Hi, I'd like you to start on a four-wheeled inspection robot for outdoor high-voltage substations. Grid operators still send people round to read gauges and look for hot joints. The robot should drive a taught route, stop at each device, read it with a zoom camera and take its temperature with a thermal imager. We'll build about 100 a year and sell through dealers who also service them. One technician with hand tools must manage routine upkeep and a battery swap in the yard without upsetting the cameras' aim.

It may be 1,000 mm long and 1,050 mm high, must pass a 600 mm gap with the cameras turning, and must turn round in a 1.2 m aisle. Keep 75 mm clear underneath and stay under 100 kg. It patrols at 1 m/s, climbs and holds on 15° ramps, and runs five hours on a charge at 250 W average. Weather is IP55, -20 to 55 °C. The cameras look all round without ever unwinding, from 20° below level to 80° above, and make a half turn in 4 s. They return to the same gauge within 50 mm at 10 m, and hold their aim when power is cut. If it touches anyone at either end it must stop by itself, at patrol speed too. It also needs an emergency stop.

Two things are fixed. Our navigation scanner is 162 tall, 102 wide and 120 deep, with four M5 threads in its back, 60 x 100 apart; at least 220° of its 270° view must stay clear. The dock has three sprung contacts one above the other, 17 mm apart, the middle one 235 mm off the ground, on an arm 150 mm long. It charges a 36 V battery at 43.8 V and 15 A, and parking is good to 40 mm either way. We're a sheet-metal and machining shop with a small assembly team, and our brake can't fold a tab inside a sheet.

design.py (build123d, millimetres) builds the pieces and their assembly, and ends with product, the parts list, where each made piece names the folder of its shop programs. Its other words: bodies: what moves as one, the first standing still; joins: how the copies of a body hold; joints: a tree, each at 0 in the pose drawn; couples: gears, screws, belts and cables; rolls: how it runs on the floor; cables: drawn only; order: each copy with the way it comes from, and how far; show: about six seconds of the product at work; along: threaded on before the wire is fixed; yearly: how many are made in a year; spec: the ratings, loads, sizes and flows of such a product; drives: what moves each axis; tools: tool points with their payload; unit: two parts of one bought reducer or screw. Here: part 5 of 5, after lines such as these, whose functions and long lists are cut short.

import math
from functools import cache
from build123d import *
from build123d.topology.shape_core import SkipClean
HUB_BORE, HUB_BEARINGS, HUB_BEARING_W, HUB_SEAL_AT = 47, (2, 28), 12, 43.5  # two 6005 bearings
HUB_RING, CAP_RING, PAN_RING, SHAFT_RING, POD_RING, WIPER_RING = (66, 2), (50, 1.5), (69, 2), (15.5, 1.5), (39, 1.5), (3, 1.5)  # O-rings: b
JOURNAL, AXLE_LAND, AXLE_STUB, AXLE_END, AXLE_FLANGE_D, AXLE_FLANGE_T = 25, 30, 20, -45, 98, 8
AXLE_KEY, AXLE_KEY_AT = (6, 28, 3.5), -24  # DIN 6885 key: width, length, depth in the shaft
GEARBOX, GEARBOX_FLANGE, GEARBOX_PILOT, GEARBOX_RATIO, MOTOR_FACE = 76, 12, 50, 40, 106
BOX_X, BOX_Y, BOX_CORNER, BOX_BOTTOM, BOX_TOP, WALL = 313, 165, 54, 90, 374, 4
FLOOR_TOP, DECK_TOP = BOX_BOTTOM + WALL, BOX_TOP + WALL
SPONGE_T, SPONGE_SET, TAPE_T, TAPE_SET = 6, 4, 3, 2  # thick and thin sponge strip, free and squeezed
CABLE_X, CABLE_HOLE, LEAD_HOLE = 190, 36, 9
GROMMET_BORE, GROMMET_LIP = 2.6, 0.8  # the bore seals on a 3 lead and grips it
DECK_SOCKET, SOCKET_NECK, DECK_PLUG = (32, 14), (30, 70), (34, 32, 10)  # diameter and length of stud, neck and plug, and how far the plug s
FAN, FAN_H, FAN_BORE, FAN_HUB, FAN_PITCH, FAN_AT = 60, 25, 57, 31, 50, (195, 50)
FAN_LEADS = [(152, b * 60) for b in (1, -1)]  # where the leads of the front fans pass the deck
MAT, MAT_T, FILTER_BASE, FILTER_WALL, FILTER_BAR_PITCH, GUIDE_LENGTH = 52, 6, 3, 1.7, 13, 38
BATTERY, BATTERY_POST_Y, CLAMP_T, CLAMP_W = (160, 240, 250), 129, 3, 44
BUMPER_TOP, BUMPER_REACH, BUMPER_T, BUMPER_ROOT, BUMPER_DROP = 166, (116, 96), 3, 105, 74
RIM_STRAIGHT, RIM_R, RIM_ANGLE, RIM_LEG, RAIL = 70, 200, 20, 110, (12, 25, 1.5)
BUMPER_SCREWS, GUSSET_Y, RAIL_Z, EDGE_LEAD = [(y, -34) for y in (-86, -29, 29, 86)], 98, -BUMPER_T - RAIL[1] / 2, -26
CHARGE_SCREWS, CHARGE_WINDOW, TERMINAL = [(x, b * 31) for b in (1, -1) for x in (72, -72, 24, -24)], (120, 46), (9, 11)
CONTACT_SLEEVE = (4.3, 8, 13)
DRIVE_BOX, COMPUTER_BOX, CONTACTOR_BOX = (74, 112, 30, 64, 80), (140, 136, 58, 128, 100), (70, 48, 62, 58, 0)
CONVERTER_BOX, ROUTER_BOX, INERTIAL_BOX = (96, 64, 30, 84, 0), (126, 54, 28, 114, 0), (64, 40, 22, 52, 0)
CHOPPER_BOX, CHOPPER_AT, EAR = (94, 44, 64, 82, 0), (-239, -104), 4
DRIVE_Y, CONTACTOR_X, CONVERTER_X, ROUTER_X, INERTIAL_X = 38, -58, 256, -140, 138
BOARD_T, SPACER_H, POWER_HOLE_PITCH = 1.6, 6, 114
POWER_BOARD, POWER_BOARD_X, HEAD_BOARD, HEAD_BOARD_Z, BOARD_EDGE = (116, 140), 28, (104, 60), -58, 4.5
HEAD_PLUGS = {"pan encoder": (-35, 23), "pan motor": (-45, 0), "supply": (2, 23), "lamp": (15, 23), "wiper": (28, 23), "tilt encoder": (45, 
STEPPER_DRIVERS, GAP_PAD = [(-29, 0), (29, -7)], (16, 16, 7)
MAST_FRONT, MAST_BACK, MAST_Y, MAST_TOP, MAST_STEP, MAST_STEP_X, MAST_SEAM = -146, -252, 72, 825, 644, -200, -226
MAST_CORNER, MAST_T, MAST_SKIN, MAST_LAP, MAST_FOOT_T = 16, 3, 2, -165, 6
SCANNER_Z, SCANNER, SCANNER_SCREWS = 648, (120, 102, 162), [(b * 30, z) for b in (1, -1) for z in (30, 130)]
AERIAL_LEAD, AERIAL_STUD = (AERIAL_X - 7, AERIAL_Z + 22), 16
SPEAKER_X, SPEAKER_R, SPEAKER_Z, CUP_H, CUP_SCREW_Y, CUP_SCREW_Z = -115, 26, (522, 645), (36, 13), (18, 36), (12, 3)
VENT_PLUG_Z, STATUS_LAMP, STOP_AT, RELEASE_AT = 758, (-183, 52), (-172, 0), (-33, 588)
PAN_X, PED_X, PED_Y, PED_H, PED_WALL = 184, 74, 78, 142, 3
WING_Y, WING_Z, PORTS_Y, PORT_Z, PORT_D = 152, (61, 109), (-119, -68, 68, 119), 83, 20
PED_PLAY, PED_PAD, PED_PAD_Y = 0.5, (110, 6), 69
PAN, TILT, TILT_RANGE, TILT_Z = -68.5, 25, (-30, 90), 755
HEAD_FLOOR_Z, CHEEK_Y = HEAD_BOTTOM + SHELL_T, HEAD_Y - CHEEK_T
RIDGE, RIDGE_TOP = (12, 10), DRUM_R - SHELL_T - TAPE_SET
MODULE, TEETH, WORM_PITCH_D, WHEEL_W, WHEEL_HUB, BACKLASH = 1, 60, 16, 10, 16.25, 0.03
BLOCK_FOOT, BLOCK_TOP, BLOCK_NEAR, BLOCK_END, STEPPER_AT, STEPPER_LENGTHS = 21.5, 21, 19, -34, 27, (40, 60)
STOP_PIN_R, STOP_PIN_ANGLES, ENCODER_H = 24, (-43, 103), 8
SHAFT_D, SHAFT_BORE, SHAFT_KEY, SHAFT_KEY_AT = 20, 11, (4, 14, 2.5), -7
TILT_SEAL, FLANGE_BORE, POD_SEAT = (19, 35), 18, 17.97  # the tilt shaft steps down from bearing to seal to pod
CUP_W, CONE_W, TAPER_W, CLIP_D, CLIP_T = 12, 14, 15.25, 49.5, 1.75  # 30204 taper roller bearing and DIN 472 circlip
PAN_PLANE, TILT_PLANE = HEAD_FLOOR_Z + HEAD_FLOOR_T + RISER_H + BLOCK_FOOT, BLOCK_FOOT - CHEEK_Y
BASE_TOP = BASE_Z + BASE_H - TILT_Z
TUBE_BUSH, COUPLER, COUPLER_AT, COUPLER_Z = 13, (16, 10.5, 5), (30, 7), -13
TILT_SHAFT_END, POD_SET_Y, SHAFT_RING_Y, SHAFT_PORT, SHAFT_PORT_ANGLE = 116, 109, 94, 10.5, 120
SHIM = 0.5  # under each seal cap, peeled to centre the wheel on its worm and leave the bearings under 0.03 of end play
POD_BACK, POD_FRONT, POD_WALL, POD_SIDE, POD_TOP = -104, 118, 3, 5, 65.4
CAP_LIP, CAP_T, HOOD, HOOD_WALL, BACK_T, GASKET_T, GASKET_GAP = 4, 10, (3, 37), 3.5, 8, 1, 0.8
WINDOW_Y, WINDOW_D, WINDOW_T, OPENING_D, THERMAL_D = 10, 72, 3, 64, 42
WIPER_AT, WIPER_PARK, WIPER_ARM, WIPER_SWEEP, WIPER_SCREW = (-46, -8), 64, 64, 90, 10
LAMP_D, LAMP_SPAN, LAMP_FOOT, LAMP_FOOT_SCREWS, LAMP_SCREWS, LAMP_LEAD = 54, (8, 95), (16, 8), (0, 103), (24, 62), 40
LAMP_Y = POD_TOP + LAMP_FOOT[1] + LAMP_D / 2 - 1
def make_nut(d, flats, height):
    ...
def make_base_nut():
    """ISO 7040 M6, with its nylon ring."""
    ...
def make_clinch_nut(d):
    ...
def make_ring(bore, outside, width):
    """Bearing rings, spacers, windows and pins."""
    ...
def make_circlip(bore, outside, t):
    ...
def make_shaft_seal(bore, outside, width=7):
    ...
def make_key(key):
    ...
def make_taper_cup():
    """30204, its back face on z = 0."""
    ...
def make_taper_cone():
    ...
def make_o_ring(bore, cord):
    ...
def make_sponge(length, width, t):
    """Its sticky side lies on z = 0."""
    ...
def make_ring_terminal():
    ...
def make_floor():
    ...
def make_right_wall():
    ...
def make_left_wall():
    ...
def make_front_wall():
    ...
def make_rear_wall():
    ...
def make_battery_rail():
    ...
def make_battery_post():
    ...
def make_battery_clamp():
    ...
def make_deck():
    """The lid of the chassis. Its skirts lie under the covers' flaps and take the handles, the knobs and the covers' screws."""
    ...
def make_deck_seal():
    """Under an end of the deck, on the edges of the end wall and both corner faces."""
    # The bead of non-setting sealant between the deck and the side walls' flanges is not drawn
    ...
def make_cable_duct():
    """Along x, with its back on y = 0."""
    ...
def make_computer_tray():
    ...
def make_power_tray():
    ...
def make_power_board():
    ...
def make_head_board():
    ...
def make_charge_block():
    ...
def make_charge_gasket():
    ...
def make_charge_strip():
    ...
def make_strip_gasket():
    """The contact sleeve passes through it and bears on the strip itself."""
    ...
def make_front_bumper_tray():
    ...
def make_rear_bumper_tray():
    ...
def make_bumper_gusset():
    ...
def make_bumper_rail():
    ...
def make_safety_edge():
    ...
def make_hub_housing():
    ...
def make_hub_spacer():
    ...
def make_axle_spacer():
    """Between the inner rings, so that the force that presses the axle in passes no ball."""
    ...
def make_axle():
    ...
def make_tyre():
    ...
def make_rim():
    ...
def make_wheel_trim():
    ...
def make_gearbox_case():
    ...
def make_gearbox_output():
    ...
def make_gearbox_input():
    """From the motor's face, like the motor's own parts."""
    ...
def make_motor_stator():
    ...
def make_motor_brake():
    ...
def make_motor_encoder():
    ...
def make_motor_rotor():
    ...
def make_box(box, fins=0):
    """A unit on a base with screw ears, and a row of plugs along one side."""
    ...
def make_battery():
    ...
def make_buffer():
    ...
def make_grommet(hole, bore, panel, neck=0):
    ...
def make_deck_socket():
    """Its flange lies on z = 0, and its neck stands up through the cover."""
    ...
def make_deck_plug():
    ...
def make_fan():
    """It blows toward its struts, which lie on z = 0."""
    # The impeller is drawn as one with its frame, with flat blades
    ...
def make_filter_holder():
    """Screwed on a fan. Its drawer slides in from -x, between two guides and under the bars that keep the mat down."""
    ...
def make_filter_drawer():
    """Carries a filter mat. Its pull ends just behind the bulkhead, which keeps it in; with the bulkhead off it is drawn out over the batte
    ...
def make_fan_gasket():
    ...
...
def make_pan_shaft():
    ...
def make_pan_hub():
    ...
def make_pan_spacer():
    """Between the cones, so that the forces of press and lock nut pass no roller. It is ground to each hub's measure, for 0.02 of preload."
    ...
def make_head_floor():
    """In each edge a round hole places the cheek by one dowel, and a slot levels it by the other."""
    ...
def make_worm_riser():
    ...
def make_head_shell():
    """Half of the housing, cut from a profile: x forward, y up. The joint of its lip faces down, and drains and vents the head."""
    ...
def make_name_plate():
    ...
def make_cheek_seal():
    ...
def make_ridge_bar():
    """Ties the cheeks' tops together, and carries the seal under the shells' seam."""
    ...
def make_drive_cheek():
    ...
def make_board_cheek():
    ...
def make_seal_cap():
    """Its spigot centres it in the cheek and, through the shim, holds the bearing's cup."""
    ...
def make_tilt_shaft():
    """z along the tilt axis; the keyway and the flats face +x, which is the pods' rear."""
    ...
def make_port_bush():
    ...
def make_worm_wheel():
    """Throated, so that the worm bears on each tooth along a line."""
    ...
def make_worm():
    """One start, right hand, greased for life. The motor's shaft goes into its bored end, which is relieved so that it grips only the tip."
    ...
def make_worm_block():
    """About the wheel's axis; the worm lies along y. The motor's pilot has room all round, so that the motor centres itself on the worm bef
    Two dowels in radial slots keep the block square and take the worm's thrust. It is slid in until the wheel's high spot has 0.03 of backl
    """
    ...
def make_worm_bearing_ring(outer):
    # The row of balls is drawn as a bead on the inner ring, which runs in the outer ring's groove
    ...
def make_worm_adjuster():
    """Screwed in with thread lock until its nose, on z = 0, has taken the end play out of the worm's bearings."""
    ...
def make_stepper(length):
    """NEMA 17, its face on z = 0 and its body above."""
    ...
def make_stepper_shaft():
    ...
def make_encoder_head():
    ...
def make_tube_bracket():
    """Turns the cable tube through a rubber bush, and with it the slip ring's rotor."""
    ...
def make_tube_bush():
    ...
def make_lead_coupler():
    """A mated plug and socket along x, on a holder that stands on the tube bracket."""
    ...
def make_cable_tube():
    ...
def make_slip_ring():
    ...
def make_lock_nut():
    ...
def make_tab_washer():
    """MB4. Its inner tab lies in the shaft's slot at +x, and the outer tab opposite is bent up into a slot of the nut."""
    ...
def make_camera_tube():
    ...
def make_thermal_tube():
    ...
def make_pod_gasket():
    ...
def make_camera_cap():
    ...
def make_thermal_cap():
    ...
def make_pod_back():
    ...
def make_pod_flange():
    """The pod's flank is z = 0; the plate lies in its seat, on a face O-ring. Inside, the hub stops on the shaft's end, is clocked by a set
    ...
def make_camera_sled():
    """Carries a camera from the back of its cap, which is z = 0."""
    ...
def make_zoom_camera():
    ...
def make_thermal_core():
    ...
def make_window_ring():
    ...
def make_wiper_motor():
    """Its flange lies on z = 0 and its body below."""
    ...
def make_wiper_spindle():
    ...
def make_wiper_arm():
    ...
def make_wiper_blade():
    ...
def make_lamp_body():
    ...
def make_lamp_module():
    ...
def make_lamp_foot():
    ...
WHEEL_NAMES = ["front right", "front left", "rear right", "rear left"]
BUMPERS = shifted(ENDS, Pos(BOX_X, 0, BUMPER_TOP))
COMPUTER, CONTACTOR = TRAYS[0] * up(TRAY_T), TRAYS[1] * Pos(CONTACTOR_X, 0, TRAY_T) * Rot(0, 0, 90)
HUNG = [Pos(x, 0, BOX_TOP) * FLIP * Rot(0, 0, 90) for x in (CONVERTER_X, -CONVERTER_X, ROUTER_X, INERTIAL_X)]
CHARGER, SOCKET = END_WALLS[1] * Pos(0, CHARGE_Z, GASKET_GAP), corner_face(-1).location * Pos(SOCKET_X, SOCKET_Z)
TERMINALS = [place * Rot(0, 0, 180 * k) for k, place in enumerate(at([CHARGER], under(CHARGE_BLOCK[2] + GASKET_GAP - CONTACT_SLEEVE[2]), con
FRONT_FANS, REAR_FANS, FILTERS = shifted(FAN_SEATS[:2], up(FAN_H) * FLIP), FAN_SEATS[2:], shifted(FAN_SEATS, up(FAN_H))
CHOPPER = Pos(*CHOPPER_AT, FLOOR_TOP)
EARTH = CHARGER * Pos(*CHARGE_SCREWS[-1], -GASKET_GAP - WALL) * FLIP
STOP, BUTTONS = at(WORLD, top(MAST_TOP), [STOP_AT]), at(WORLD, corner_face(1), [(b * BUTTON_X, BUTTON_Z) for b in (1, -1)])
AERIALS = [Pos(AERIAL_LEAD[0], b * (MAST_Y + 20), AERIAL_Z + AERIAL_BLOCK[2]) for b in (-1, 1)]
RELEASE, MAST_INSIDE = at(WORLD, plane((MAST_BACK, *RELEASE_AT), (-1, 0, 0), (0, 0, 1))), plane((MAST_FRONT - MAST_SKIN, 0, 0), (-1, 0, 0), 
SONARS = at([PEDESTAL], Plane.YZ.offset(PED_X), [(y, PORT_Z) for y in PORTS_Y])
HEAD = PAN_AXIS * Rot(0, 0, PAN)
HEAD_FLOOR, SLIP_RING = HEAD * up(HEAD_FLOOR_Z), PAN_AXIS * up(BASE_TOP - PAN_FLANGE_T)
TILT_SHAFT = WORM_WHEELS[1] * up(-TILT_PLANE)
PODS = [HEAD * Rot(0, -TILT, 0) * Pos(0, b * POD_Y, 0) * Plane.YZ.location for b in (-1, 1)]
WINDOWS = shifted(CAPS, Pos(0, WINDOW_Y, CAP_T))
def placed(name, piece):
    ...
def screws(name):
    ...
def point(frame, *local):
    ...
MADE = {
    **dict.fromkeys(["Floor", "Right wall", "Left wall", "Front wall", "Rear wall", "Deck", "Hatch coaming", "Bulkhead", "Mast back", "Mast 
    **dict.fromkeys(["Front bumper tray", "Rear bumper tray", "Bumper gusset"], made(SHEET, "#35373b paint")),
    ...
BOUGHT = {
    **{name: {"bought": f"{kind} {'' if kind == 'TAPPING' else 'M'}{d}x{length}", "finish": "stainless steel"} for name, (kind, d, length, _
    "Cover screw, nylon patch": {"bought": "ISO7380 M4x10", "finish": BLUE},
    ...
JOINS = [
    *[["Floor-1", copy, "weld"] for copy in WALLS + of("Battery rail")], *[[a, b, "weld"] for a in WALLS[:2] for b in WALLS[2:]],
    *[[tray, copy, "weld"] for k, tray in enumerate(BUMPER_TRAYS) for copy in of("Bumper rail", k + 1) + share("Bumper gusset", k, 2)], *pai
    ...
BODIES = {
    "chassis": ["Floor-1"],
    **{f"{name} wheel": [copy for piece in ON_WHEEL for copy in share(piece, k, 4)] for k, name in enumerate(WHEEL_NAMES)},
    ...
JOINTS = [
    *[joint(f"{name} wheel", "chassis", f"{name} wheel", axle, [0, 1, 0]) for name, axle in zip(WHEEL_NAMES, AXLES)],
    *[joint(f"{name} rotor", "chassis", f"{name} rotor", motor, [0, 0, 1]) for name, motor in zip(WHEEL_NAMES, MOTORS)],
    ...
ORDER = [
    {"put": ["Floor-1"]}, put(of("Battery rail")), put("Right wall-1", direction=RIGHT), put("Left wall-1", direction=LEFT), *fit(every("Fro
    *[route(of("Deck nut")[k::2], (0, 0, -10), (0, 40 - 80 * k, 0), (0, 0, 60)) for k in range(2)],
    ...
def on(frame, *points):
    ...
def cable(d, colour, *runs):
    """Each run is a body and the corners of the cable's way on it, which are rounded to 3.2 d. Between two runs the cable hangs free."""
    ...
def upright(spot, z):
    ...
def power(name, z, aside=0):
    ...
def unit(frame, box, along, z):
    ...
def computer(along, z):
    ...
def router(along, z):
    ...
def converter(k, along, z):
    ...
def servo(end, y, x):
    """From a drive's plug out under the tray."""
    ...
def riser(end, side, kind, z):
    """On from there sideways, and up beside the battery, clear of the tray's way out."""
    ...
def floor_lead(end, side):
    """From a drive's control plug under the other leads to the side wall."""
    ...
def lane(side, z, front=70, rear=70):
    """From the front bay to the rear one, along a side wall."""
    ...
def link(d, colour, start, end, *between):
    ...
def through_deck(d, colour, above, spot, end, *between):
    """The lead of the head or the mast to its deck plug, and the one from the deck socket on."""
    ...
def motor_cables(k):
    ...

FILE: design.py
def edge_cable(k, z):
    x = BOX_X - 19
    return [*on(BUMPERS[k], (BUMPER_REACH[k] - RAIL[0] - 2, 0, RAIL_Z), (60, 0, RAIL_Z), (30, 0, EDGE_LEAD), (x - BOX_X, 0, EDGE_LEAD)), ((1 - 2 * k) * x, 0, z)]


def front_fan_cable(k, z):
    """From the side of the fan's frame down through its grommet, and along the side wall to the power board."""
    (x, y), side, high = FAN_LEADS[k], 1 - 2 * k, point(FRONT_FANS[k], 0, 0, 3)[2]
    return link(3, "red", [(FAN_AT[0] - FAN / 2, y, high), *upright((x, y, high), z)], power("front fans", z, -1.6 * side), *lane(side, z))


def panel_cable(d, frame, depth, plug, z=0):
    start, turn = on(frame, (0, 0, -depth), (0, 0, -depth - 3.5 * d))
    return link(d, "black", [start, turn], power(plug, z or turn[2]), *([(*turn[:2], z)] if z else []))


def terminal(frame, reach):
    return on(frame, (TERMINAL[0], 0, TERMINAL[1]), (TERMINAL[0], 0, TERMINAL[1] + reach))


def sonar_cables(k, x, y, along, z):
    start = point(SONARS[k], 0, 0, -26)
    return through_deck(3, "grey", [start, (x, *start[1:]), (x, y, start[2])], (x, y), computer(along, z))


def ring_cables(d, colour, x, y, end, *between):
    """From the slip ring down the pedestal."""
    return through_deck(d, colour, [(PAN_X + x, y, RING_Z)], (PAN_X + x, y), end, *between)


def mast_cables(d, colour, above, end, *between):
    return through_deck(d, colour, above, above[-1][:2], end, *between)


def head_plug(name, *way_points):
    """The corners of a way through the head that ends on a plug of its board."""
    x, z = HEAD_PLUGS[name][0], HEAD_PLUGS[name][1] + HEAD_BOARD_Z
    return on(HEAD, *way_points, (x, HEAD_LANE, z), (x, CHEEK_Y - SPACER_H - BOARD_T - 5, z))


def pod_cable(d, k, across, aside, head, *inside):
    """From the head in a slack loop to the tilt shaft's port, and along its bore into a pod."""
    # The putty that stops the bore's ends round the leads, so that the pods stay dry, is not drawn
    port, side = TILT_SHAFT * Rot(0, 0, SHAFT_PORT_ANGLE), 2 * k - 1
    bore = on(port, (20, across, aside), (0, across, aside), (0, across, side * (TILT_SHAFT_END + 3.4 * d)))
    return cable(d, "black", ("head", head), ("pods", bore + on(PODS[k], *inside)))


def tube_lead(x, y, z):
    """From the slip ring's rotor up the cable tube."""
    return [(x, y, BASE_TOP), (x, y, z)]


def coupler(side, end):
    return -COUPLER_AT[0] + end * COUPLER[0] / 2, side * COUPLER_AT[1], COUPLER_Z


LANE_X, LANE_Y, HEAD_LANE, DRIVE_PLUG_Z, FLOOR_LANE_Z = 112, 148, 40, FLOOR_TOP + DRIVE_BOX[2] - 5, FLOOR_TOP + 10
RISERS = {"power": (26.5, 93, 88), "motor": (DRIVE_Y, 99.5, 88), "encoder": (48.5, 105.5, 88)}
RING_Z, SCANNER_PLUG = point(SLIP_RING, 0, 0, -30)[2], (MAST_STEP_X + 14, SCANNER_Z + 40)
BATTERY_PLUG, SPEAKER_LEAD = (-72, FLOOR_TOP + BATTERY[2] + 9), SPEAKER_Z[0] - CUP_SCREW_Z[0]

# Supply rails
#   36 V, 60 A: battery, with its own fuse and main switch -> power board.
#   Charge, 43.8 V 15 A: the outer strips -> ideal diode Q1, the socket -> ideal diode Q2, both -> fuse F7, 25 A -> battery. The middle strip earths the chassis.
#   36 V drive bus, 26 A rated, 50 A peak: precharge through K3 and R9, then the contactor -> fuses F1 to F4 -> the four servo drives, 2 x 2.5 mm2 each.
#   Braking: drive bus -> fuse F11 -> brake chopper, which burns what the battery refuses. It holds the bus at 45.5 V, over the charger's 43.8 and under the drives' 48, and takes up to 940 W.
#   36 V to both converters, 6 A: fuse F5 -> Q3, which the latching power button switches -> 24 V converter, and through fuse F6 the 12 V converter.
#   24 V, 8 A: converter -> computer and back to the power board, 2 x 1 mm2 each. There fuse F9, 5 A -> the drives' logic, the stop circuit and four resettable fuses:
#     F12, 0.2 A -> stop loop; F13, 0.5 A -> front fans; F14, 0.5 A -> rear fans; F15, 1.1 A -> deck socket -> laser scanner.
#   24 V behind the stop, 2.7 A: relays K1 and K2 in series -> contactor's coil, the drives' safe torque off and brake supply, and through fuse F10 and the slip ring the head board.
#   12 V, 5 A: converter -> router and the computer's sensor terminals. The router feeds each camera, 0.42 A at most, over the third pair of its lead:
#     two data pairs and the 12 V pair, 6 ways through deck socket, slip ring and coupler. With the head board's supply and RS-485 that is 16 of the slip ring's 18 ways.
#   12 V and 5 V, 0.5 A each: regulators on the head board -> wiper, lamp, controller and encoders.
# Drivers and inputs
#   Each wheel motor and its brake: its servo drive, orange cable; its encoder: the same drive, green cable; the drives: CAN from the computer and control lines from the power board, violet.
#   Stop loop: both safety edges and the emergency stop lie in series in two channels, one in the plus of K1 and one in the minus of K2. Either relay cuts all seven drives and sets the brakes.
#     A pinched lead that joins the channels trips F12 and drops K1; one that bridges a channel leaves the other, and the computer sees K1 and K2 disagree.
#     The start button latches both again, if the loop is closed and the contactor's mirror contact shows it open. Brake release button, while it is held: the drives' brake supply and release input.
#   The edges' stroke stops the robot from 0.25 m/s. The computer keeps to that when it reverses, turns on the spot, docks or runs down a ramp, and while a sensor sees anything within 1.5 m of its way.
#   At low charge it sets the pods level and ahead, so that the battery can be lifted out.
#   Pan and tilt steppers, 1.5 A and half of that at rest: drivers U6 and U7 of the head board; their encoders, the wiper motor and the lamp: the head board, on RS-485 to the computer.
#   Ultrasonic sensors, inertial unit, loudspeaker, status lamp, the battery's management board, and from the power board K1, K2, both edges and the dock's voltage: the computer, grey.
#   Scanner, cameras, computer and aerials: the router. Fans: their own thermostats; air comes in by the rear cover's vents and leaves by the front cover's.
CABLES = [
    *[link(5, colour, [(BATTERY_PLUG[0], y, BATTERY_PLUG[1]), (-100, y, BATTERY_PLUG[1]), (-100, y, 236)], power("battery", 236, aside)) for colour, y, aside in (("red", -9.6, 3.6), ("black", -2.4, -3.6))],
    link(3, "grey", [(BATTERY_PLUG[0], -15, BATTERY_PLUG[1]), (-LANE_X, -15, BATTERY_PLUG[1]), (-LANE_X, -15, 250)], computer(-47, 250), *reversed(lane(-1, 250)[:-1])),
    *[link(5, "red", power("contactor", 220, aside), unit(CONTACTOR, CONTACTOR_BOX, along, 220)) for aside, along in ((3.6, 12), (-3.6, 0))],
    link(3, "black", power("coil", 209), unit(CONTACTOR, CONTACTOR_BOX, -12, 209)),
    *[link(5, "red", riser(1, side, "power", z), power(f"drive {n}", z), (RISERS["power"][1], side * LANE_Y, z), *lane(side, z)[2:]) for n, side, z in ((1, -1, 258), (2, 1, 244))],
    *[link(5, "red", riser(-1, side, "power", z), power(f"drive {n}", z), (-RISERS["power"][1], side * 52, z)) for n, side, z in ((3, -1, 214), (4, 1, 229))],
    link(5, "red", unit(CHOPPER, CHOPPER_BOX, 18, 195), power("chopper", 195)),
    *[lead for k in range(4) for lead in motor_cables(k)],
    link(4, "violet", floor_lead(1, 1)[:-1] + upright((LANE_X, 100, FLOOR_LANE_Z), 212), computer(-40, 212), (145, 90, 212)),
    link(4, "violet", floor_lead(1, -1), floor_lead(-1, -1)),
    *[link(4, "violet", servo(end, 20.5, 130), servo(end, -20.5, 130)) for end in (1, -1)],
    link(4, "violet", floor_lead(-1, 1)[:-1] + upright((-100, 110, FLOOR_LANE_Z), 200), power("control", 200), (-113, 95, 200), (-116, 66, 200)),
    link(4, "red", converter(0, -18, 290), power("24 V", 290), *lane(1, 290)),
    link(4, "red", converter(0, 22, 268), power("24 V back", 268), *lane(-1, 268)),
    link(4, "red", converter(1, -18, 300), power("12 V", 300)),
    link(4, "red", converter(0, 0, 312), computer(40, 312)),
    link(4, "red", converter(1, 18, 316), router(34, 316)),
    link(4, "red", converter(1, 0, 285), computer(-10, 285), (-200, -30, 285), *reversed(lane(1, 285))),
    link(4, "blue", computer(-19, 272), router(-20, 272), *lane(1, 272)),
    link(3, "grey", computer(47, 279), power("status", 279), (254, 85, 279), *lane(1, 279, 85)),
    front_fan_cable(0, 249.5), front_fan_cable(1, 292),
    *[link(2, "red", upright(point(fan), 296), power("rear fans", 296, aside)) for fan, aside in zip(REAR_FANS, (1.25, -1.25))],
    link(3, "black", edge_cable(0, 236), power("front edge", 236), *lane(1, 236)),
    link(3, "black", edge_cable(1, 190), power("rear edge", 190)),
    panel_cable(3, BUTTONS[0], 28, "power"), panel_cable(3, BUTTONS[1], 28, "start", 305), panel_cable(5, SOCKET, 14, "socket"),
    *[link(3.5, colour, terminal(frame, 0)[:1], power("strips", point(frame)[2], aside)) for colour, frame, aside in (("red", TERMINALS[0], -3.6), ("black", TERMINALS[2], 3.6))],
    link(3.5, "yellow", terminal(TERMINALS[1], 14), terminal(EARTH, 12.2)),
    link(3, "grey", unit(HUNG[3], INERTIAL_BOX, 0, 334), computer(-3, 334)),
    *sonar_cables(0, 193, -9, 33, 296), *sonar_cables(1, 200, -3, 26, 316), *sonar_cables(2, 200, 3, 19, 332), *sonar_cables(3, 193, 9, 10, 338),
    *ring_cables(4, "red", 5, 0, power("head", 238), *lane(-1, 238)), *ring_cables(3, "grey", 2, 6, computer(3, 346)),
    *[lead for y, along, z in ((-4, 26, 286), (2, 19, 277)) for lead in ring_cables(4, "blue", -3, y, router(along, z), *lane(-1, z))],
    *mast_cables(4, "blue", [(SCANNER_PLUG[0], 3, SCANNER_PLUG[1]), (-170, 3, SCANNER_PLUG[1]), (-170, 3, 600), (-190, 0, 560)], router(0, 316)),
    *mast_cables(4, "red", [(SCANNER_PLUG[0], -3, SCANNER_PLUG[1]), (-170, -3, SCANNER_PLUG[1]), (-170, -3, 600), (-186, -10.5, 560)], power("scanner", 308)),
    *[lead for foot, b in zip(AERIALS, (-1, 1)) for lead in mast_cables(3, "black", [*upright(point(foot, 0, 0, -AERIAL_STUD), AERIAL_LEAD[1]), (AERIAL_LEAD[0], b * 7, AERIAL_LEAD[1])], router(-b * 7, 330))],
    *mast_cables(3, "grey", [*upright((SPEAKER_X, 0, SPEAKER_Z[0]), SPEAKER_LEAD), (-160, 0, SPEAKER_LEAD), (-181, 5, SPEAKER_LEAD)], computer(-26, 263), *reversed(lane(1, 263))),
    *mast_cables(3, "grey", [*upright((*STATUS_LAMP, MAST_TOP - 12), 600), (-187, 11, 500)], computer(-33, 254), *reversed(lane(1, 254))),
    *mast_cables(3, "black", [point(RELEASE[0], 0, 0, -30), (-202, *RELEASE_AT), (-202, 0, 500)], power("release", 274)),
    *mast_cables(4, "black", [point(STOP[0], 0, 0, -44), (*STOP_AT, 755), (-178, 12, 715), (-178, 12, 575), (-194, 12, 490)], power("stop", 337)),
    cable(3, "red", ("head", head_plug("supply", *tube_lead(2, 0, -12.2), (2, HEAD_LANE, -12.2)))),
    cable(3, "black", ("head", head_plug("pan motor", (-45, -60, PAN_PLANE + 21), (-45, -60, -4), (-45, HEAD_LANE, -4)))),
    cable(3, "black", ("head", head_plug("tilt motor", (45, TILT_PLANE + 21, -80), (45, 10, -80)))),
    cable(2.5, "green", ("head", head_plug("pan encoder", (-35, 21, PAN_PLANE + BLOCK_TOP + 4), (-35, 31, PAN_PLANE + BLOCK_TOP + 4)))),
    cable(2.5, "green", ("head", head_plug("tilt encoder", (45, TILT_PLANE + BLOCK_TOP + ENCODER_H, 0), (45, HEAD_LANE, 0)))),
    *[cable(2.8, "black", ("head", on(HEAD, *tube_lead(-1.4, side * 1.6, COUPLER_Z), coupler(side, 1)))) for side in (-1, 1)],
    pod_cable(2.8, 0, 0, -1.45, on(HEAD, coupler(-1, -1), (-55, -6, COUPLER_Z), (-55, -6, 15)), (25, 0, -30), (0, 0, -30), (0, 0, POD_FRONT + GASKET_GAP - 112)),
    pod_cable(2.8, 1, 0, 1.45, on(HEAD, coupler(1, -1), (-55, 6, COUPLER_Z), (-55, 6, 15)), (-25, 0, -30), (0, 0, -30), (0, 0, POD_FRONT + GASKET_GAP - 95)),
    pod_cable(1.8, 0, 2.4, 0, head_plug("wiper", (28, 12, 45), (28, HEAD_LANE, 15))[::-1], (28, -12, -40), (*WIPER_AT, -40), (*WIPER_AT, POD_FRONT + GASKET_GAP - 36)),
    pod_cable(1.8, 0, -2.4, 0, head_plug("lamp", (15, 22, 45), (15, HEAD_LANE, 20))[::-1], (28, 30, 0), (0, 48, 0), (0, 48, LAMP_LEAD), (0, LAMP_Y, LAMP_LEAD), (0, LAMP_Y, LAMP_SPAN[1] - 18)),
]

if __name__ == "__main__":
    assembly = Compound(children=[
        *placed("Floor", make_floor()),  # Floor
        *placed("Right wall", make_right_wall()),  # Right wall
        *placed("Left wall", make_left_wall()),  # Left wall
        *placed("Front wall", make_front_wall()),  # Front wall
        *placed("Rear wall", make_rear_wall()),  # Rear wall
        *placed("Deck", make_deck()),  # Deck
        *placed("Battery rail", make_battery_rail()),  # Battery rail
        *placed("Battery post", make_battery_post()),  # Battery post
        *placed("Battery", make_battery()),  # Battery
        *placed("Battery clamp", make_battery_clamp()),  # Battery clamp
        *placed("Battery pad", make_sponge(30, BATTERY[1] - 20, SPONGE_T)),  # Battery pad
        *placed("Deck nut", make_clinch_nut(5)),  # Deck nut
        *placed("Skirt nut", make_clinch_nut(6)),  # Skirt nut
        *placed("Cover nut", make_clinch_nut(4)),  # Cover nut
        *placed("Bumper nut", make_clinch_nut(6)),  # Bumper nut
        *placed("Front bumper tray", make_front_bumper_tray()),  # Front bumper tray
        *placed("Rear bumper tray", make_rear_bumper_tray()),  # Rear bumper tray
        *placed("Bumper rail", make_bumper_rail()),  # Bumper rail
        *placed("Safety edge", make_safety_edge()),  # Safety edge
        *placed("Bumper gusset", make_bumper_gusset()),  # Bumper gusset
        *placed("Hub housing", make_hub_housing()),  # Hub housing
        *placed("Hub bearing outer ring", make_ring(32.1, HUB_BORE, HUB_BEARING_W)),  # Hub bearing outer ring
        *placed("Hub bearing inner ring", make_ring(JOURNAL, 32, HUB_BEARING_W)),  # Hub bearing inner ring
        *placed("Hub spacer", make_hub_spacer()),  # Hub spacer
        *placed("Axle spacer", make_axle_spacer()),  # Axle spacer
        *placed("Hub O-ring", make_o_ring(*HUB_RING)),  # Hub O-ring
        *placed("Hub circlip", make_circlip(42, CLIP_D, CLIP_T)),  # Hub circlip
        *placed("Hub seal", make_shaft_seal(AXLE_LAND, HUB_BORE)),  # Hub seal
        *placed("Axle", make_axle()),  # Axle
        *placed("Axle circlip", make_circlip(23.9, 30, 1.2)),  # Axle circlip
        *placed("Axle key", make_key(AXLE_KEY)),  # Axle key
        *placed("Rim", make_rim()),  # Rim
        *placed("Tyre", make_tyre()),  # Tyre
        *placed("Wheel trim", make_wheel_trim()),  # Wheel trim
        *placed("Gearbox case", make_gearbox_case()),  # Gearbox case
        *placed("Gearbox output", make_gearbox_output()),  # Gearbox output
        *placed("Gearbox input", make_gearbox_input()),  # Gearbox input
        *placed("Wheel motor stator", make_motor_stator()),  # Wheel motor stator
        *placed("Wheel motor brake", make_motor_brake()),  # Wheel motor brake
        *placed("Wheel motor encoder", make_motor_encoder()),  # Wheel motor encoder
        *placed("Wheel motor rotor", make_motor_rotor()),  # Wheel motor rotor
        *placed("Servo drive", make_box(DRIVE_BOX)),  # Servo drive
        *placed("Brake chopper", make_box(CHOPPER_BOX, 6)),  # Brake chopper
        *placed("Rubber buffer", make_buffer()),  # Rubber buffer
        *placed("Computer tray", make_computer_tray()),  # Computer tray
        *placed("Power tray", make_power_tray()),  # Power tray
        *placed("Computer", make_box(COMPUTER_BOX, 12)),  # Computer
        *placed("Contactor", make_box(CONTACTOR_BOX)),  # Contactor
        *placed("Power board", make_power_board()),  # Power board
        *placed("Head board", make_head_board()),  # Head board

        *placed("Board spacer", make_ring(3.2, 6, SPACER_H)),  # Board spacer
        *placed("Thermal pad", make_sponge(*GAP_PAD)),  # Thermal pad
        *placed("Converter 24 V", make_box(CONVERTER_BOX, 8)),  # Converter 24 V
        *placed("Converter 12 V", make_box(CONVERTER_BOX, 8)),  # Converter 12 V
        *placed("Router", make_box(ROUTER_BOX)),  # Router
        *placed("Inertial unit", make_box(INERTIAL_BOX)),  # Inertial unit
        *placed("Charge block", make_charge_block()),  # Charge block
        *placed("Charge strip", make_charge_strip()),  # Charge strip
        *placed("Strip gasket", make_strip_gasket()),  # Strip gasket
        *placed("Charge gasket", make_charge_gasket()),  # Charge gasket
        *placed("Ring terminal", make_ring_terminal()),  # Ring terminal
        *placed("Contact sleeve", make_ring(*CONTACT_SLEEVE)),  # Contact sleeve
        *placed("Contact washer", make_ring(4.3, 9, 1)),  # Contact washer
        *placed("Earth nut", make_nut(4, 7, 3.2)),  # Earth nut
        *placed("Charge socket", make_charge_socket()),  # Charge socket
        *placed("Charge socket latch", make_socket_latch()),  # Charge socket latch
        *placed("Emergency stop button body", make_panel_unit(22, 29.5, 11, 44)),  # Emergency stop button body
        *placed("Emergency stop button head", make_stop_head()),  # Emergency stop button head
        *placed("Emergency stop button nut", make_nut(22, 27, 6)),  # Emergency stop button nut
        *placed("Push button", make_panel_unit(16, 19, 2, 28)),  # Push button
        *placed("Push button nut", make_nut(16, 19, 2.5)),  # Push button nut
        *placed("Power button", make_panel_unit(16, 19, 2, 28)),  # Power button
        *placed("Power button nut", make_nut(16, 19, 2.5)),  # Power button nut
        *placed("Deck socket", make_deck_socket()),  # Deck socket
        *placed("Deck socket gasket", make_ring(DECK_SOCKET[0] + 0.2, DECK_SOCKET[0] + 6, GASKET_T)),  # Deck socket gasket
        *placed("Deck socket nut", make_nut(DECK_SOCKET[0], 36, 6)),  # Deck socket nut
        *placed("Deck plug", make_deck_plug()),  # Deck plug
        *placed("Fan", make_fan()),  # Fan
        *placed("Filter holder", make_filter_holder()),  # Filter holder
        *placed("Filter drawer", make_filter_drawer()),  # Filter drawer
        *placed("Filter mat", make_sponge(MAT, MAT, MAT_T)),  # Filter mat
        *placed("Fan gasket", make_fan_gasket()),  # Fan gasket
        *placed("Lead grommet", make_grommet(LEAD_HOLE, GROMMET_BORE, WALL, 12)),  # Lead grommet
        *placed("Deck seal", make_deck_seal()),  # Deck seal
        *placed("Cable duct", make_cable_duct()),  # Cable duct
        *placed("Hatch coaming", make_hatch_coaming()),  # Hatch coaming
        *placed("Hatch seal", make_hatch_seal()),  # Hatch seal
        *placed("Bearer", make_bearer()),  # Bearer
        *placed("Bulkhead", make_bulkhead()),  # Bulkhead
        *placed("Clamp plate", make_clamp_plate()),  # Clamp plate
        *placed("End cover", make_end_cover()),  # End cover
        *placed("Vent tongue", make_vent_tongue()),  # Vent tongue
        *placed("Hatch", make_hatch()),  # Hatch
        *placed("Handle", make_handle()),  # Handle
        *placed("Star knob", make_star_knob()),  # Star knob
        *placed("Pedestal plate", make_pedestal_plate()),  # Pedestal plate
        *placed("Mast plate", make_mast_plate()),  # Mast plate
        *placed("Mast back", make_mast_back()),  # Mast back
        *placed("Mast front", make_mast_front()),  # Mast front
        *placed("Mast foot", make_mast_foot()),  # Mast foot
        *placed("Scanner bracket", make_scanner_bracket()),  # Scanner bracket
        *placed("Mast nut", make_clinch_nut(4)),  # Mast nut
        *placed("Laser scanner", make_scanner_case()),  # Laser scanner
        *placed("Laser scanner back", make_scanner_back()),  # Laser scanner back
        *placed("Laser scanner window", make_scanner_window()),  # Laser scanner window
        *placed("Brake release button", make_panel_unit(22, 27, 9, 30)),  # Brake release button
        *placed("Brake release button nut", make_nut(22, 25, 4)),  # Brake release button nut
        *placed("Right aerial block", make_right_aerial_block()),  # Right aerial block
        *placed("Left aerial block", make_left_aerial_block()),  # Left aerial block
        *placed("Aerial foot", make_aerial_foot()),  # Aerial foot
        *placed("Aerial whip", make_aerial_whip()),  # Aerial whip
        *placed("Aerial nut", make_nut(10, 16, 5)),  # Aerial nut
        *placed("Mast grommet", make_grommet(LEAD_HOLE, GROMMET_BORE, MAST_T + MAST_SKIN)),  # Mast grommet
        *placed("Speaker grommet", make_grommet(LEAD_HOLE, GROMMET_BORE, MAST_SKIN)),  # Speaker grommet
        *placed("Loudspeaker", make_speaker()),  # Loudspeaker
        *placed("Lower speaker cup", make_lower_speaker_cup()),  # Lower speaker cup
        *placed("Upper speaker cup", make_upper_speaker_cup()),  # Upper speaker cup
        *placed("Speaker nut", make_clinch_nut(4)),  # Speaker nut
        *placed("Vent plug", make_panel_unit(8, 14, 4, 8)),  # Vent plug
        *placed("Vent plug nut", make_nut(8, 11, 2.5)),  # Vent plug nut
        *placed("Status lamp", make_panel_unit(8, 14, 2, 12)),  # Status lamp
        *placed("Status lamp nut", make_nut(8, 11, 2.5)),  # Status lamp nut
        *placed("Pedestal front", make_pedestal_front()),  # Pedestal front
        *placed("Pedestal rear", make_pedestal_rear()),  # Pedestal rear
        *placed("Pedestal post", make_pedestal_post()),  # Pedestal post
        *placed("Head plate", make_head_plate()),  # Head plate
        *placed("Pedestal pad", make_sponge(*PED_PAD, TAPE_T)),  # Pedestal pad
        *placed("Ultrasonic sensor", make_panel_unit(PORT_D, 25, 1.5, 26)),  # Ultrasonic sensor
        *placed("Ultrasonic sensor face", make_sonar_face()),  # Ultrasonic sensor face
        *placed("Ultrasonic sensor nut", make_nut(PORT_D, 24, 3)),  # Ultrasonic sensor nut
        *placed("Head base", make_head_base()),  # Head base
        *placed("Base nut", make_base_nut()),  # Base nut
        *placed("Pan shaft", make_pan_shaft()),  # Pan shaft
        *placed("Pan O-ring", make_o_ring(*PAN_RING)),  # Pan O-ring
        *placed("Slip ring", make_slip_ring()),  # Slip ring
        *placed("Slip ring rotor", make_ring(0, 7.9, 30)),  # Slip ring rotor
        *placed("Cable tube", make_cable_tube()),  # Cable tube
        *placed("Tube bracket", make_tube_bracket()),  # Tube bracket
        *placed("Tube bush", make_tube_bush()),  # Tube bush
        *placed("Camera lead coupler", make_lead_coupler()),  # Camera lead coupler
        *placed("Pan hub", make_pan_hub()),  # Pan hub
        *placed("Pan seal", make_shaft_seal(25, HUB_BORE)),  # Pan seal
        *placed("Pan circlip", make_circlip(42, CLIP_D, CLIP_T)),  # Pan circlip
        *placed("Pan spacer", make_pan_spacer()),  # Pan spacer
        *placed("Pan tab washer", make_tab_washer()),  # Pan tab washer
        *placed("Pan lock nut", make_lock_nut()),  # Pan lock nut
        *placed("Taper bearing cup", make_taper_cup()),  # Taper bearing cup
        *placed("Taper bearing cone", make_taper_cone()),  # Taper bearing cone
        *placed("Head floor", make_head_floor()),  # Head floor
        *placed("Worm riser", make_worm_riser()),  # Worm riser
        *placed("Worm block", make_worm_block()),  # Worm block
        *placed("Worm", make_worm()),  # Worm
        *placed("Worm wheel", make_worm_wheel()),  # Worm wheel
        *placed("Wheel key", make_key(SHAFT_KEY)),  # Wheel key
        *placed("Worm bearing outer ring", make_worm_bearing_ring(True)),  # Worm bearing outer ring
        *placed("Worm bearing inner ring", make_worm_bearing_ring(False)),  # Worm bearing inner ring
        *placed("Worm adjuster", make_worm_adjuster()),  # Worm adjuster
        *placed("Stepper motor", make_stepper(STEPPER_LENGTHS[0])),  # Stepper motor
        *placed("Stepper motor shaft", make_stepper_shaft()),  # Stepper motor shaft
        *placed("Tilt stepper motor", make_stepper(STEPPER_LENGTHS[1])),  # Tilt stepper motor
        *placed("Tilt stepper motor shaft", make_stepper_shaft()),  # Tilt stepper motor shaft
        *placed("Encoder head", make_encoder_head()),  # Encoder head
        *placed("Pan encoder ring", make_ring(18.05, 32, 6)),  # Pan encoder ring
        *placed("Tilt encoder ring", make_ring(SHAFT_D + 0.06, 32, 6)),  # Tilt encoder ring
        *placed("Stop pin", make_ring(0, 4, 20)),  # Stop pin
        *placed("Cheek dowel", make_ring(0, 4, 20)),  # Cheek dowel
        *placed("Tilt block dowel", make_ring(0, 4, 20)),  # Tilt block dowel
        *placed("Pan block dowel", make_ring(0, 4, 30)),  # Pan block dowel
        *placed("Drive cheek", make_drive_cheek()),  # Drive cheek
        *placed("Board cheek", make_board_cheek()),  # Board cheek
        *placed("Seal cap", make_seal_cap()),  # Seal cap
        *placed("Tilt seal", make_shaft_seal(*TILT_SEAL)),  # Tilt seal
        *placed("Tilt shaft", make_tilt_shaft()),  # Tilt shaft
        *placed("Tilt circlip", make_circlip(19, 24.5, 1.2)),  # Tilt circlip
        *placed("Support washer", make_ring(SHAFT_D + 0.1, 28, 2)),  # Support washer
        *placed("Tilt shim", make_ring(37, HUB_BORE - 0.2, SHIM)),  # Tilt shim
        *placed("Port bush", make_port_bush()),  # Port bush
        *placed("Shaft O-ring", make_o_ring(*SHAFT_RING)),  # Shaft O-ring
        *placed("Cap O-ring", make_o_ring(*CAP_RING)),  # Cap O-ring
        *placed("Sealing washer", make_ring(5.7, 10, 1)),  # Sealing washer
        *placed("Cheek seal", make_cheek_seal()),  # Cheek seal
        *placed("Ridge bar", make_ridge_bar()),  # Ridge bar
        *placed("Ridge seal", make_sponge(RIDGE[0], 2 * CHEEK_Y, TAPE_T)),  # Ridge seal
        *placed("Head shell", make_head_shell()),  # Head shell
        *placed("Name plate", make_name_plate()),  # Name plate
        *placed("Camera tube", make_camera_tube()),  # Camera tube
        *placed("Thermal tube", make_thermal_tube()),  # Thermal tube
        *placed("Pod flange", make_pod_flange()),  # Pod flange
        *placed("Camera cap", make_camera_cap()),  # Camera cap
        *placed("Thermal cap", make_thermal_cap()),  # Thermal cap
        *placed("Pod back", make_pod_back()),  # Pod back
        *placed("Desiccant", make_sponge(60, 40, 6)),  # Desiccant
        *placed("Pod gasket", make_pod_gasket()),  # Pod gasket
        *placed("Flange O-ring", make_o_ring(*POD_RING)),  # Flange O-ring
        *placed("Lamp sleeve", make_ring(1.8, 6, 18)),  # Lamp sleeve
        *placed("Camera sled", make_camera_sled()),  # Camera sled
        *placed("Zoom camera", make_zoom_camera()),  # Zoom camera
        *placed("Thermal imager", make_thermal_core()),  # Thermal imager
        *placed("Camera window", make_ring(0, WINDOW_D, WINDOW_T)),  # Camera window
        *placed("Window ring", make_window_ring()),  # Window ring
        *placed("Thermal window", make_ring(0, 48, 2)),  # Thermal window
        *placed("Wiper motor", make_wiper_motor()),  # Wiper motor
        *placed("Wiper motor shaft", make_wiper_spindle()),  # Wiper motor shaft
        *placed("Wiper O-ring", make_o_ring(*WIPER_RING)),  # Wiper O-ring
        *placed("Wiper arm", make_wiper_arm()),  # Wiper arm
        *placed("Wiper blade", make_wiper_blade()),  # Wiper blade
        *placed("Lamp body", make_lamp_body()),  # Lamp body
        *placed("Lamp module", make_lamp_module()),  # Lamp module
        *placed("Lamp lens", make_ring(0, 46, 3)),  # Lamp lens
        *placed("Lamp foot", make_lamp_foot()),  # Lamp foot
        *screws("Gearbox screw, thread lock"),  # Gearbox screw, thread lock
        *screws("Motor screw, thread lock"),  # Motor screw, thread lock
        *screws("Collar screw, thread lock"),  # Collar screw, thread lock
        *screws("Wheel bolt, thread lock"),  # Wheel bolt, thread lock
        *screws("Trim screw, nylon patch"),  # Trim screw, nylon patch
        *screws("Drive screw, thread lock"),  # Drive screw, thread lock
        *screws("Chopper screw, thread lock"),  # Chopper screw, thread lock
        *screws("Computer screw, thread lock"),  # Computer screw, thread lock
        *screws("Contactor screw, thread lock"),  # Contactor screw, thread lock
        *screws("Deck unit screw, thread lock"),  # Deck unit screw, thread lock
        *screws("Buffer screw, thread lock"),  # Buffer screw, thread lock
        *screws("Tray screw, thread lock"),  # Tray screw, thread lock
        *screws("Board screw"),  # Board screw
        *screws("Battery post screw, thread lock"),  # Battery post screw, thread lock
        *screws("Battery clamp screw, thread lock"),  # Battery clamp screw, thread lock
        *screws("Bumper screw, thread lock"),  # Bumper screw, thread lock
        *screws("Charge block screw, nylon patch"),  # Charge block screw, nylon patch
        *screws("Earth screw, nylon patch"),  # Earth screw, nylon patch
        *screws("Strip screw, nylon patch"),  # Strip screw, nylon patch
        *screws("Contact screw"),  # Contact screw
        *screws("Fan screw, thread lock"),  # Fan screw, thread lock
        *screws("Socket screw"),  # Socket screw
        *screws("Deck screw, thread lock"),  # Deck screw, thread lock
        *screws("Bearer screw, thread lock"),  # Bearer screw, thread lock
        *screws("Bulkhead screw"),  # Bulkhead screw
        *screws("Handle screw, thread lock"),  # Handle screw, thread lock
        *screws("Cover screw, nylon patch"),  # Cover screw, nylon patch
        *screws("Plate screw, thread lock"),  # Plate screw, thread lock
        *screws("Mast foot screw, thread lock"),  # Mast foot screw, thread lock
        *screws("Mast screw, thread lock"),  # Mast screw, thread lock
        *screws("Aerial block screw, nylon patch"),  # Aerial block screw, nylon patch
        *screws("Scanner screw, thread lock"),  # Scanner screw, thread lock
        *screws("Speaker cup screw"),  # Speaker cup screw
        *screws("Upper cup screw, nylon patch"),  # Upper cup screw, nylon patch
        *screws("Pedestal screw"),  # Pedestal screw
        *screws("Post foot screw, thread lock"),  # Post foot screw, thread lock
        *screws("Post head screw, thread lock"),  # Post head screw, thread lock
        *screws("Base bolt"),  # Base bolt
        *screws("Pan shaft screw, thread lock"),  # Pan shaft screw, thread lock
        *screws("Slip ring screw, nylon patch"),  # Slip ring screw, nylon patch
        *screws("Pan hub screw, thread lock"),  # Pan hub screw, thread lock
        *screws("Pan block screw, thread lock"),  # Pan block screw, thread lock
        *screws("Tilt block screw, thread lock"),  # Tilt block screw, thread lock
        *screws("Stepper screw, thread lock"),  # Stepper screw, thread lock
        *screws("Worm set screw, thread lock"),  # Worm set screw, thread lock
        *screws("Encoder screw"),  # Encoder screw
        *screws("Cheek screw, thread lock"),  # Cheek screw, thread lock
        *screws("Ridge screw, thread lock"),  # Ridge screw, thread lock
        *screws("Seal cap screw, thread lock"),  # Seal cap screw, thread lock
        *screws("Shell screw"),  # Shell screw
        *screws("Flange screw, thread lock"),  # Flange screw, thread lock
        *screws("Pod set screw, thread lock"),  # Pod set screw, thread lock
        *screws("Pod clamp screw, thread lock"),  # Pod clamp screw, thread lock
        *screws("Cap screw"),  # Cap screw
        *screws("Back screw"),  # Back screw
        *screws("Sled screw, thread lock"),  # Sled screw, thread lock
        *screws("Camera screw, thread lock"),  # Camera screw, thread lock
        *screws("Wiper motor screw, thread lock"),  # Wiper motor screw, thread lock
        *screws("Wiper set screw, thread lock"),  # Wiper set screw, thread lock
        *screws("Lamp screw, thread lock"),  # Lamp screw, thread lock
        *screws("Lamp foot screw, thread lock"),  # Lamp foot screw, thread lock
    ])

product = {
    "name": "Four-wheeled substation inspection robot",
    "yearly": 100,
    "pieces": {**{name: {"folder": name.lower().replace(" ", "_"), **how} for name, how in MADE.items()}, **BOUGHT},
    "bodies": BODIES,
    "joins": JOINS,
    "joints": JOINTS,
    "couples": [
        *[{"follows": f"{name} rotor", "drive": f"{name} wheel", "ratio": GEARBOX_RATIO * (-1) ** k, "between": [f"Gearbox input-{k + 1}", f"Gearbox output-{k + 1}"], "unit": True} for k, name in enumerate(WHEEL_NAMES)],
        *[{"follows": f"{name} worm", "drive": name, "ratio": TEETH, "between": [f"Worm-{k + 1}", f"Worm wheel-{k + 1}"]} for k, name in enumerate(("pan", "tilt"))],
    ],
    "drives": [
        *[{"joint": f"{name} wheel", "by": [f"Wheel motor stator-{k + 1}", f"Wheel motor rotor-{k + 1}"], "rated": 23, "peak": 45, "speed": 450, "brake": True} for k, name in enumerate(WHEEL_NAMES)],
        {"joint": "pan", "by": ["Stepper motor-1", "Stepper motor shaft-1"], "rated": 4, "peak": 8, "speed": 60},
        {"joint": "tilt", "by": ["Tilt stepper motor-1", "Tilt stepper motor shaft-1"], "rated": 6, "peak": 9, "speed": 30},
        {"joint": "wiper", "by": ["Wiper motor-1", "Wiper motor shaft-1"], "rated": 0.2, "peak": 0.4, "speed": 180},
    ],
    "tools": [{"on": "Camera cap-1", "at": point(WINDOWS[0]), "payload_kg": 0}],
    "rolls": {"along": [1, 0, 0], "wheels": [[f"{name} wheel", f"Tyre-{k + 1}"] for k, name in enumerate(WHEEL_NAMES)]},
    "cables": CABLES,
    "order": ORDER,
    "show": [
        {"move": {"roll": 500, "pan": -PAN, "tilt": -TILT}, "seconds": 2},
        {"move": {"pan": 150, "tilt": 45}, "seconds": 1.6},
        {"move": {"wiper": WIPER_SWEEP}, "light": True, "seconds": 0.5},
        {"move": {"wiper": 0}, "seconds": 0.5},
        {"move": {"pan": 20, "tilt": -45}, "seconds": 1.8},
        {"move": {"roll": 0, "pan": 0, "tilt": 0}, "seconds": 1.6},
    ],
    "spec": {"grams": 83000, "size": [882, 500, 910], "volts": 36, "watts": 250, "run_hours": 5, "ip": 55, "use": "vehicle, outdoor", "celsius": [-20, 55]},
}
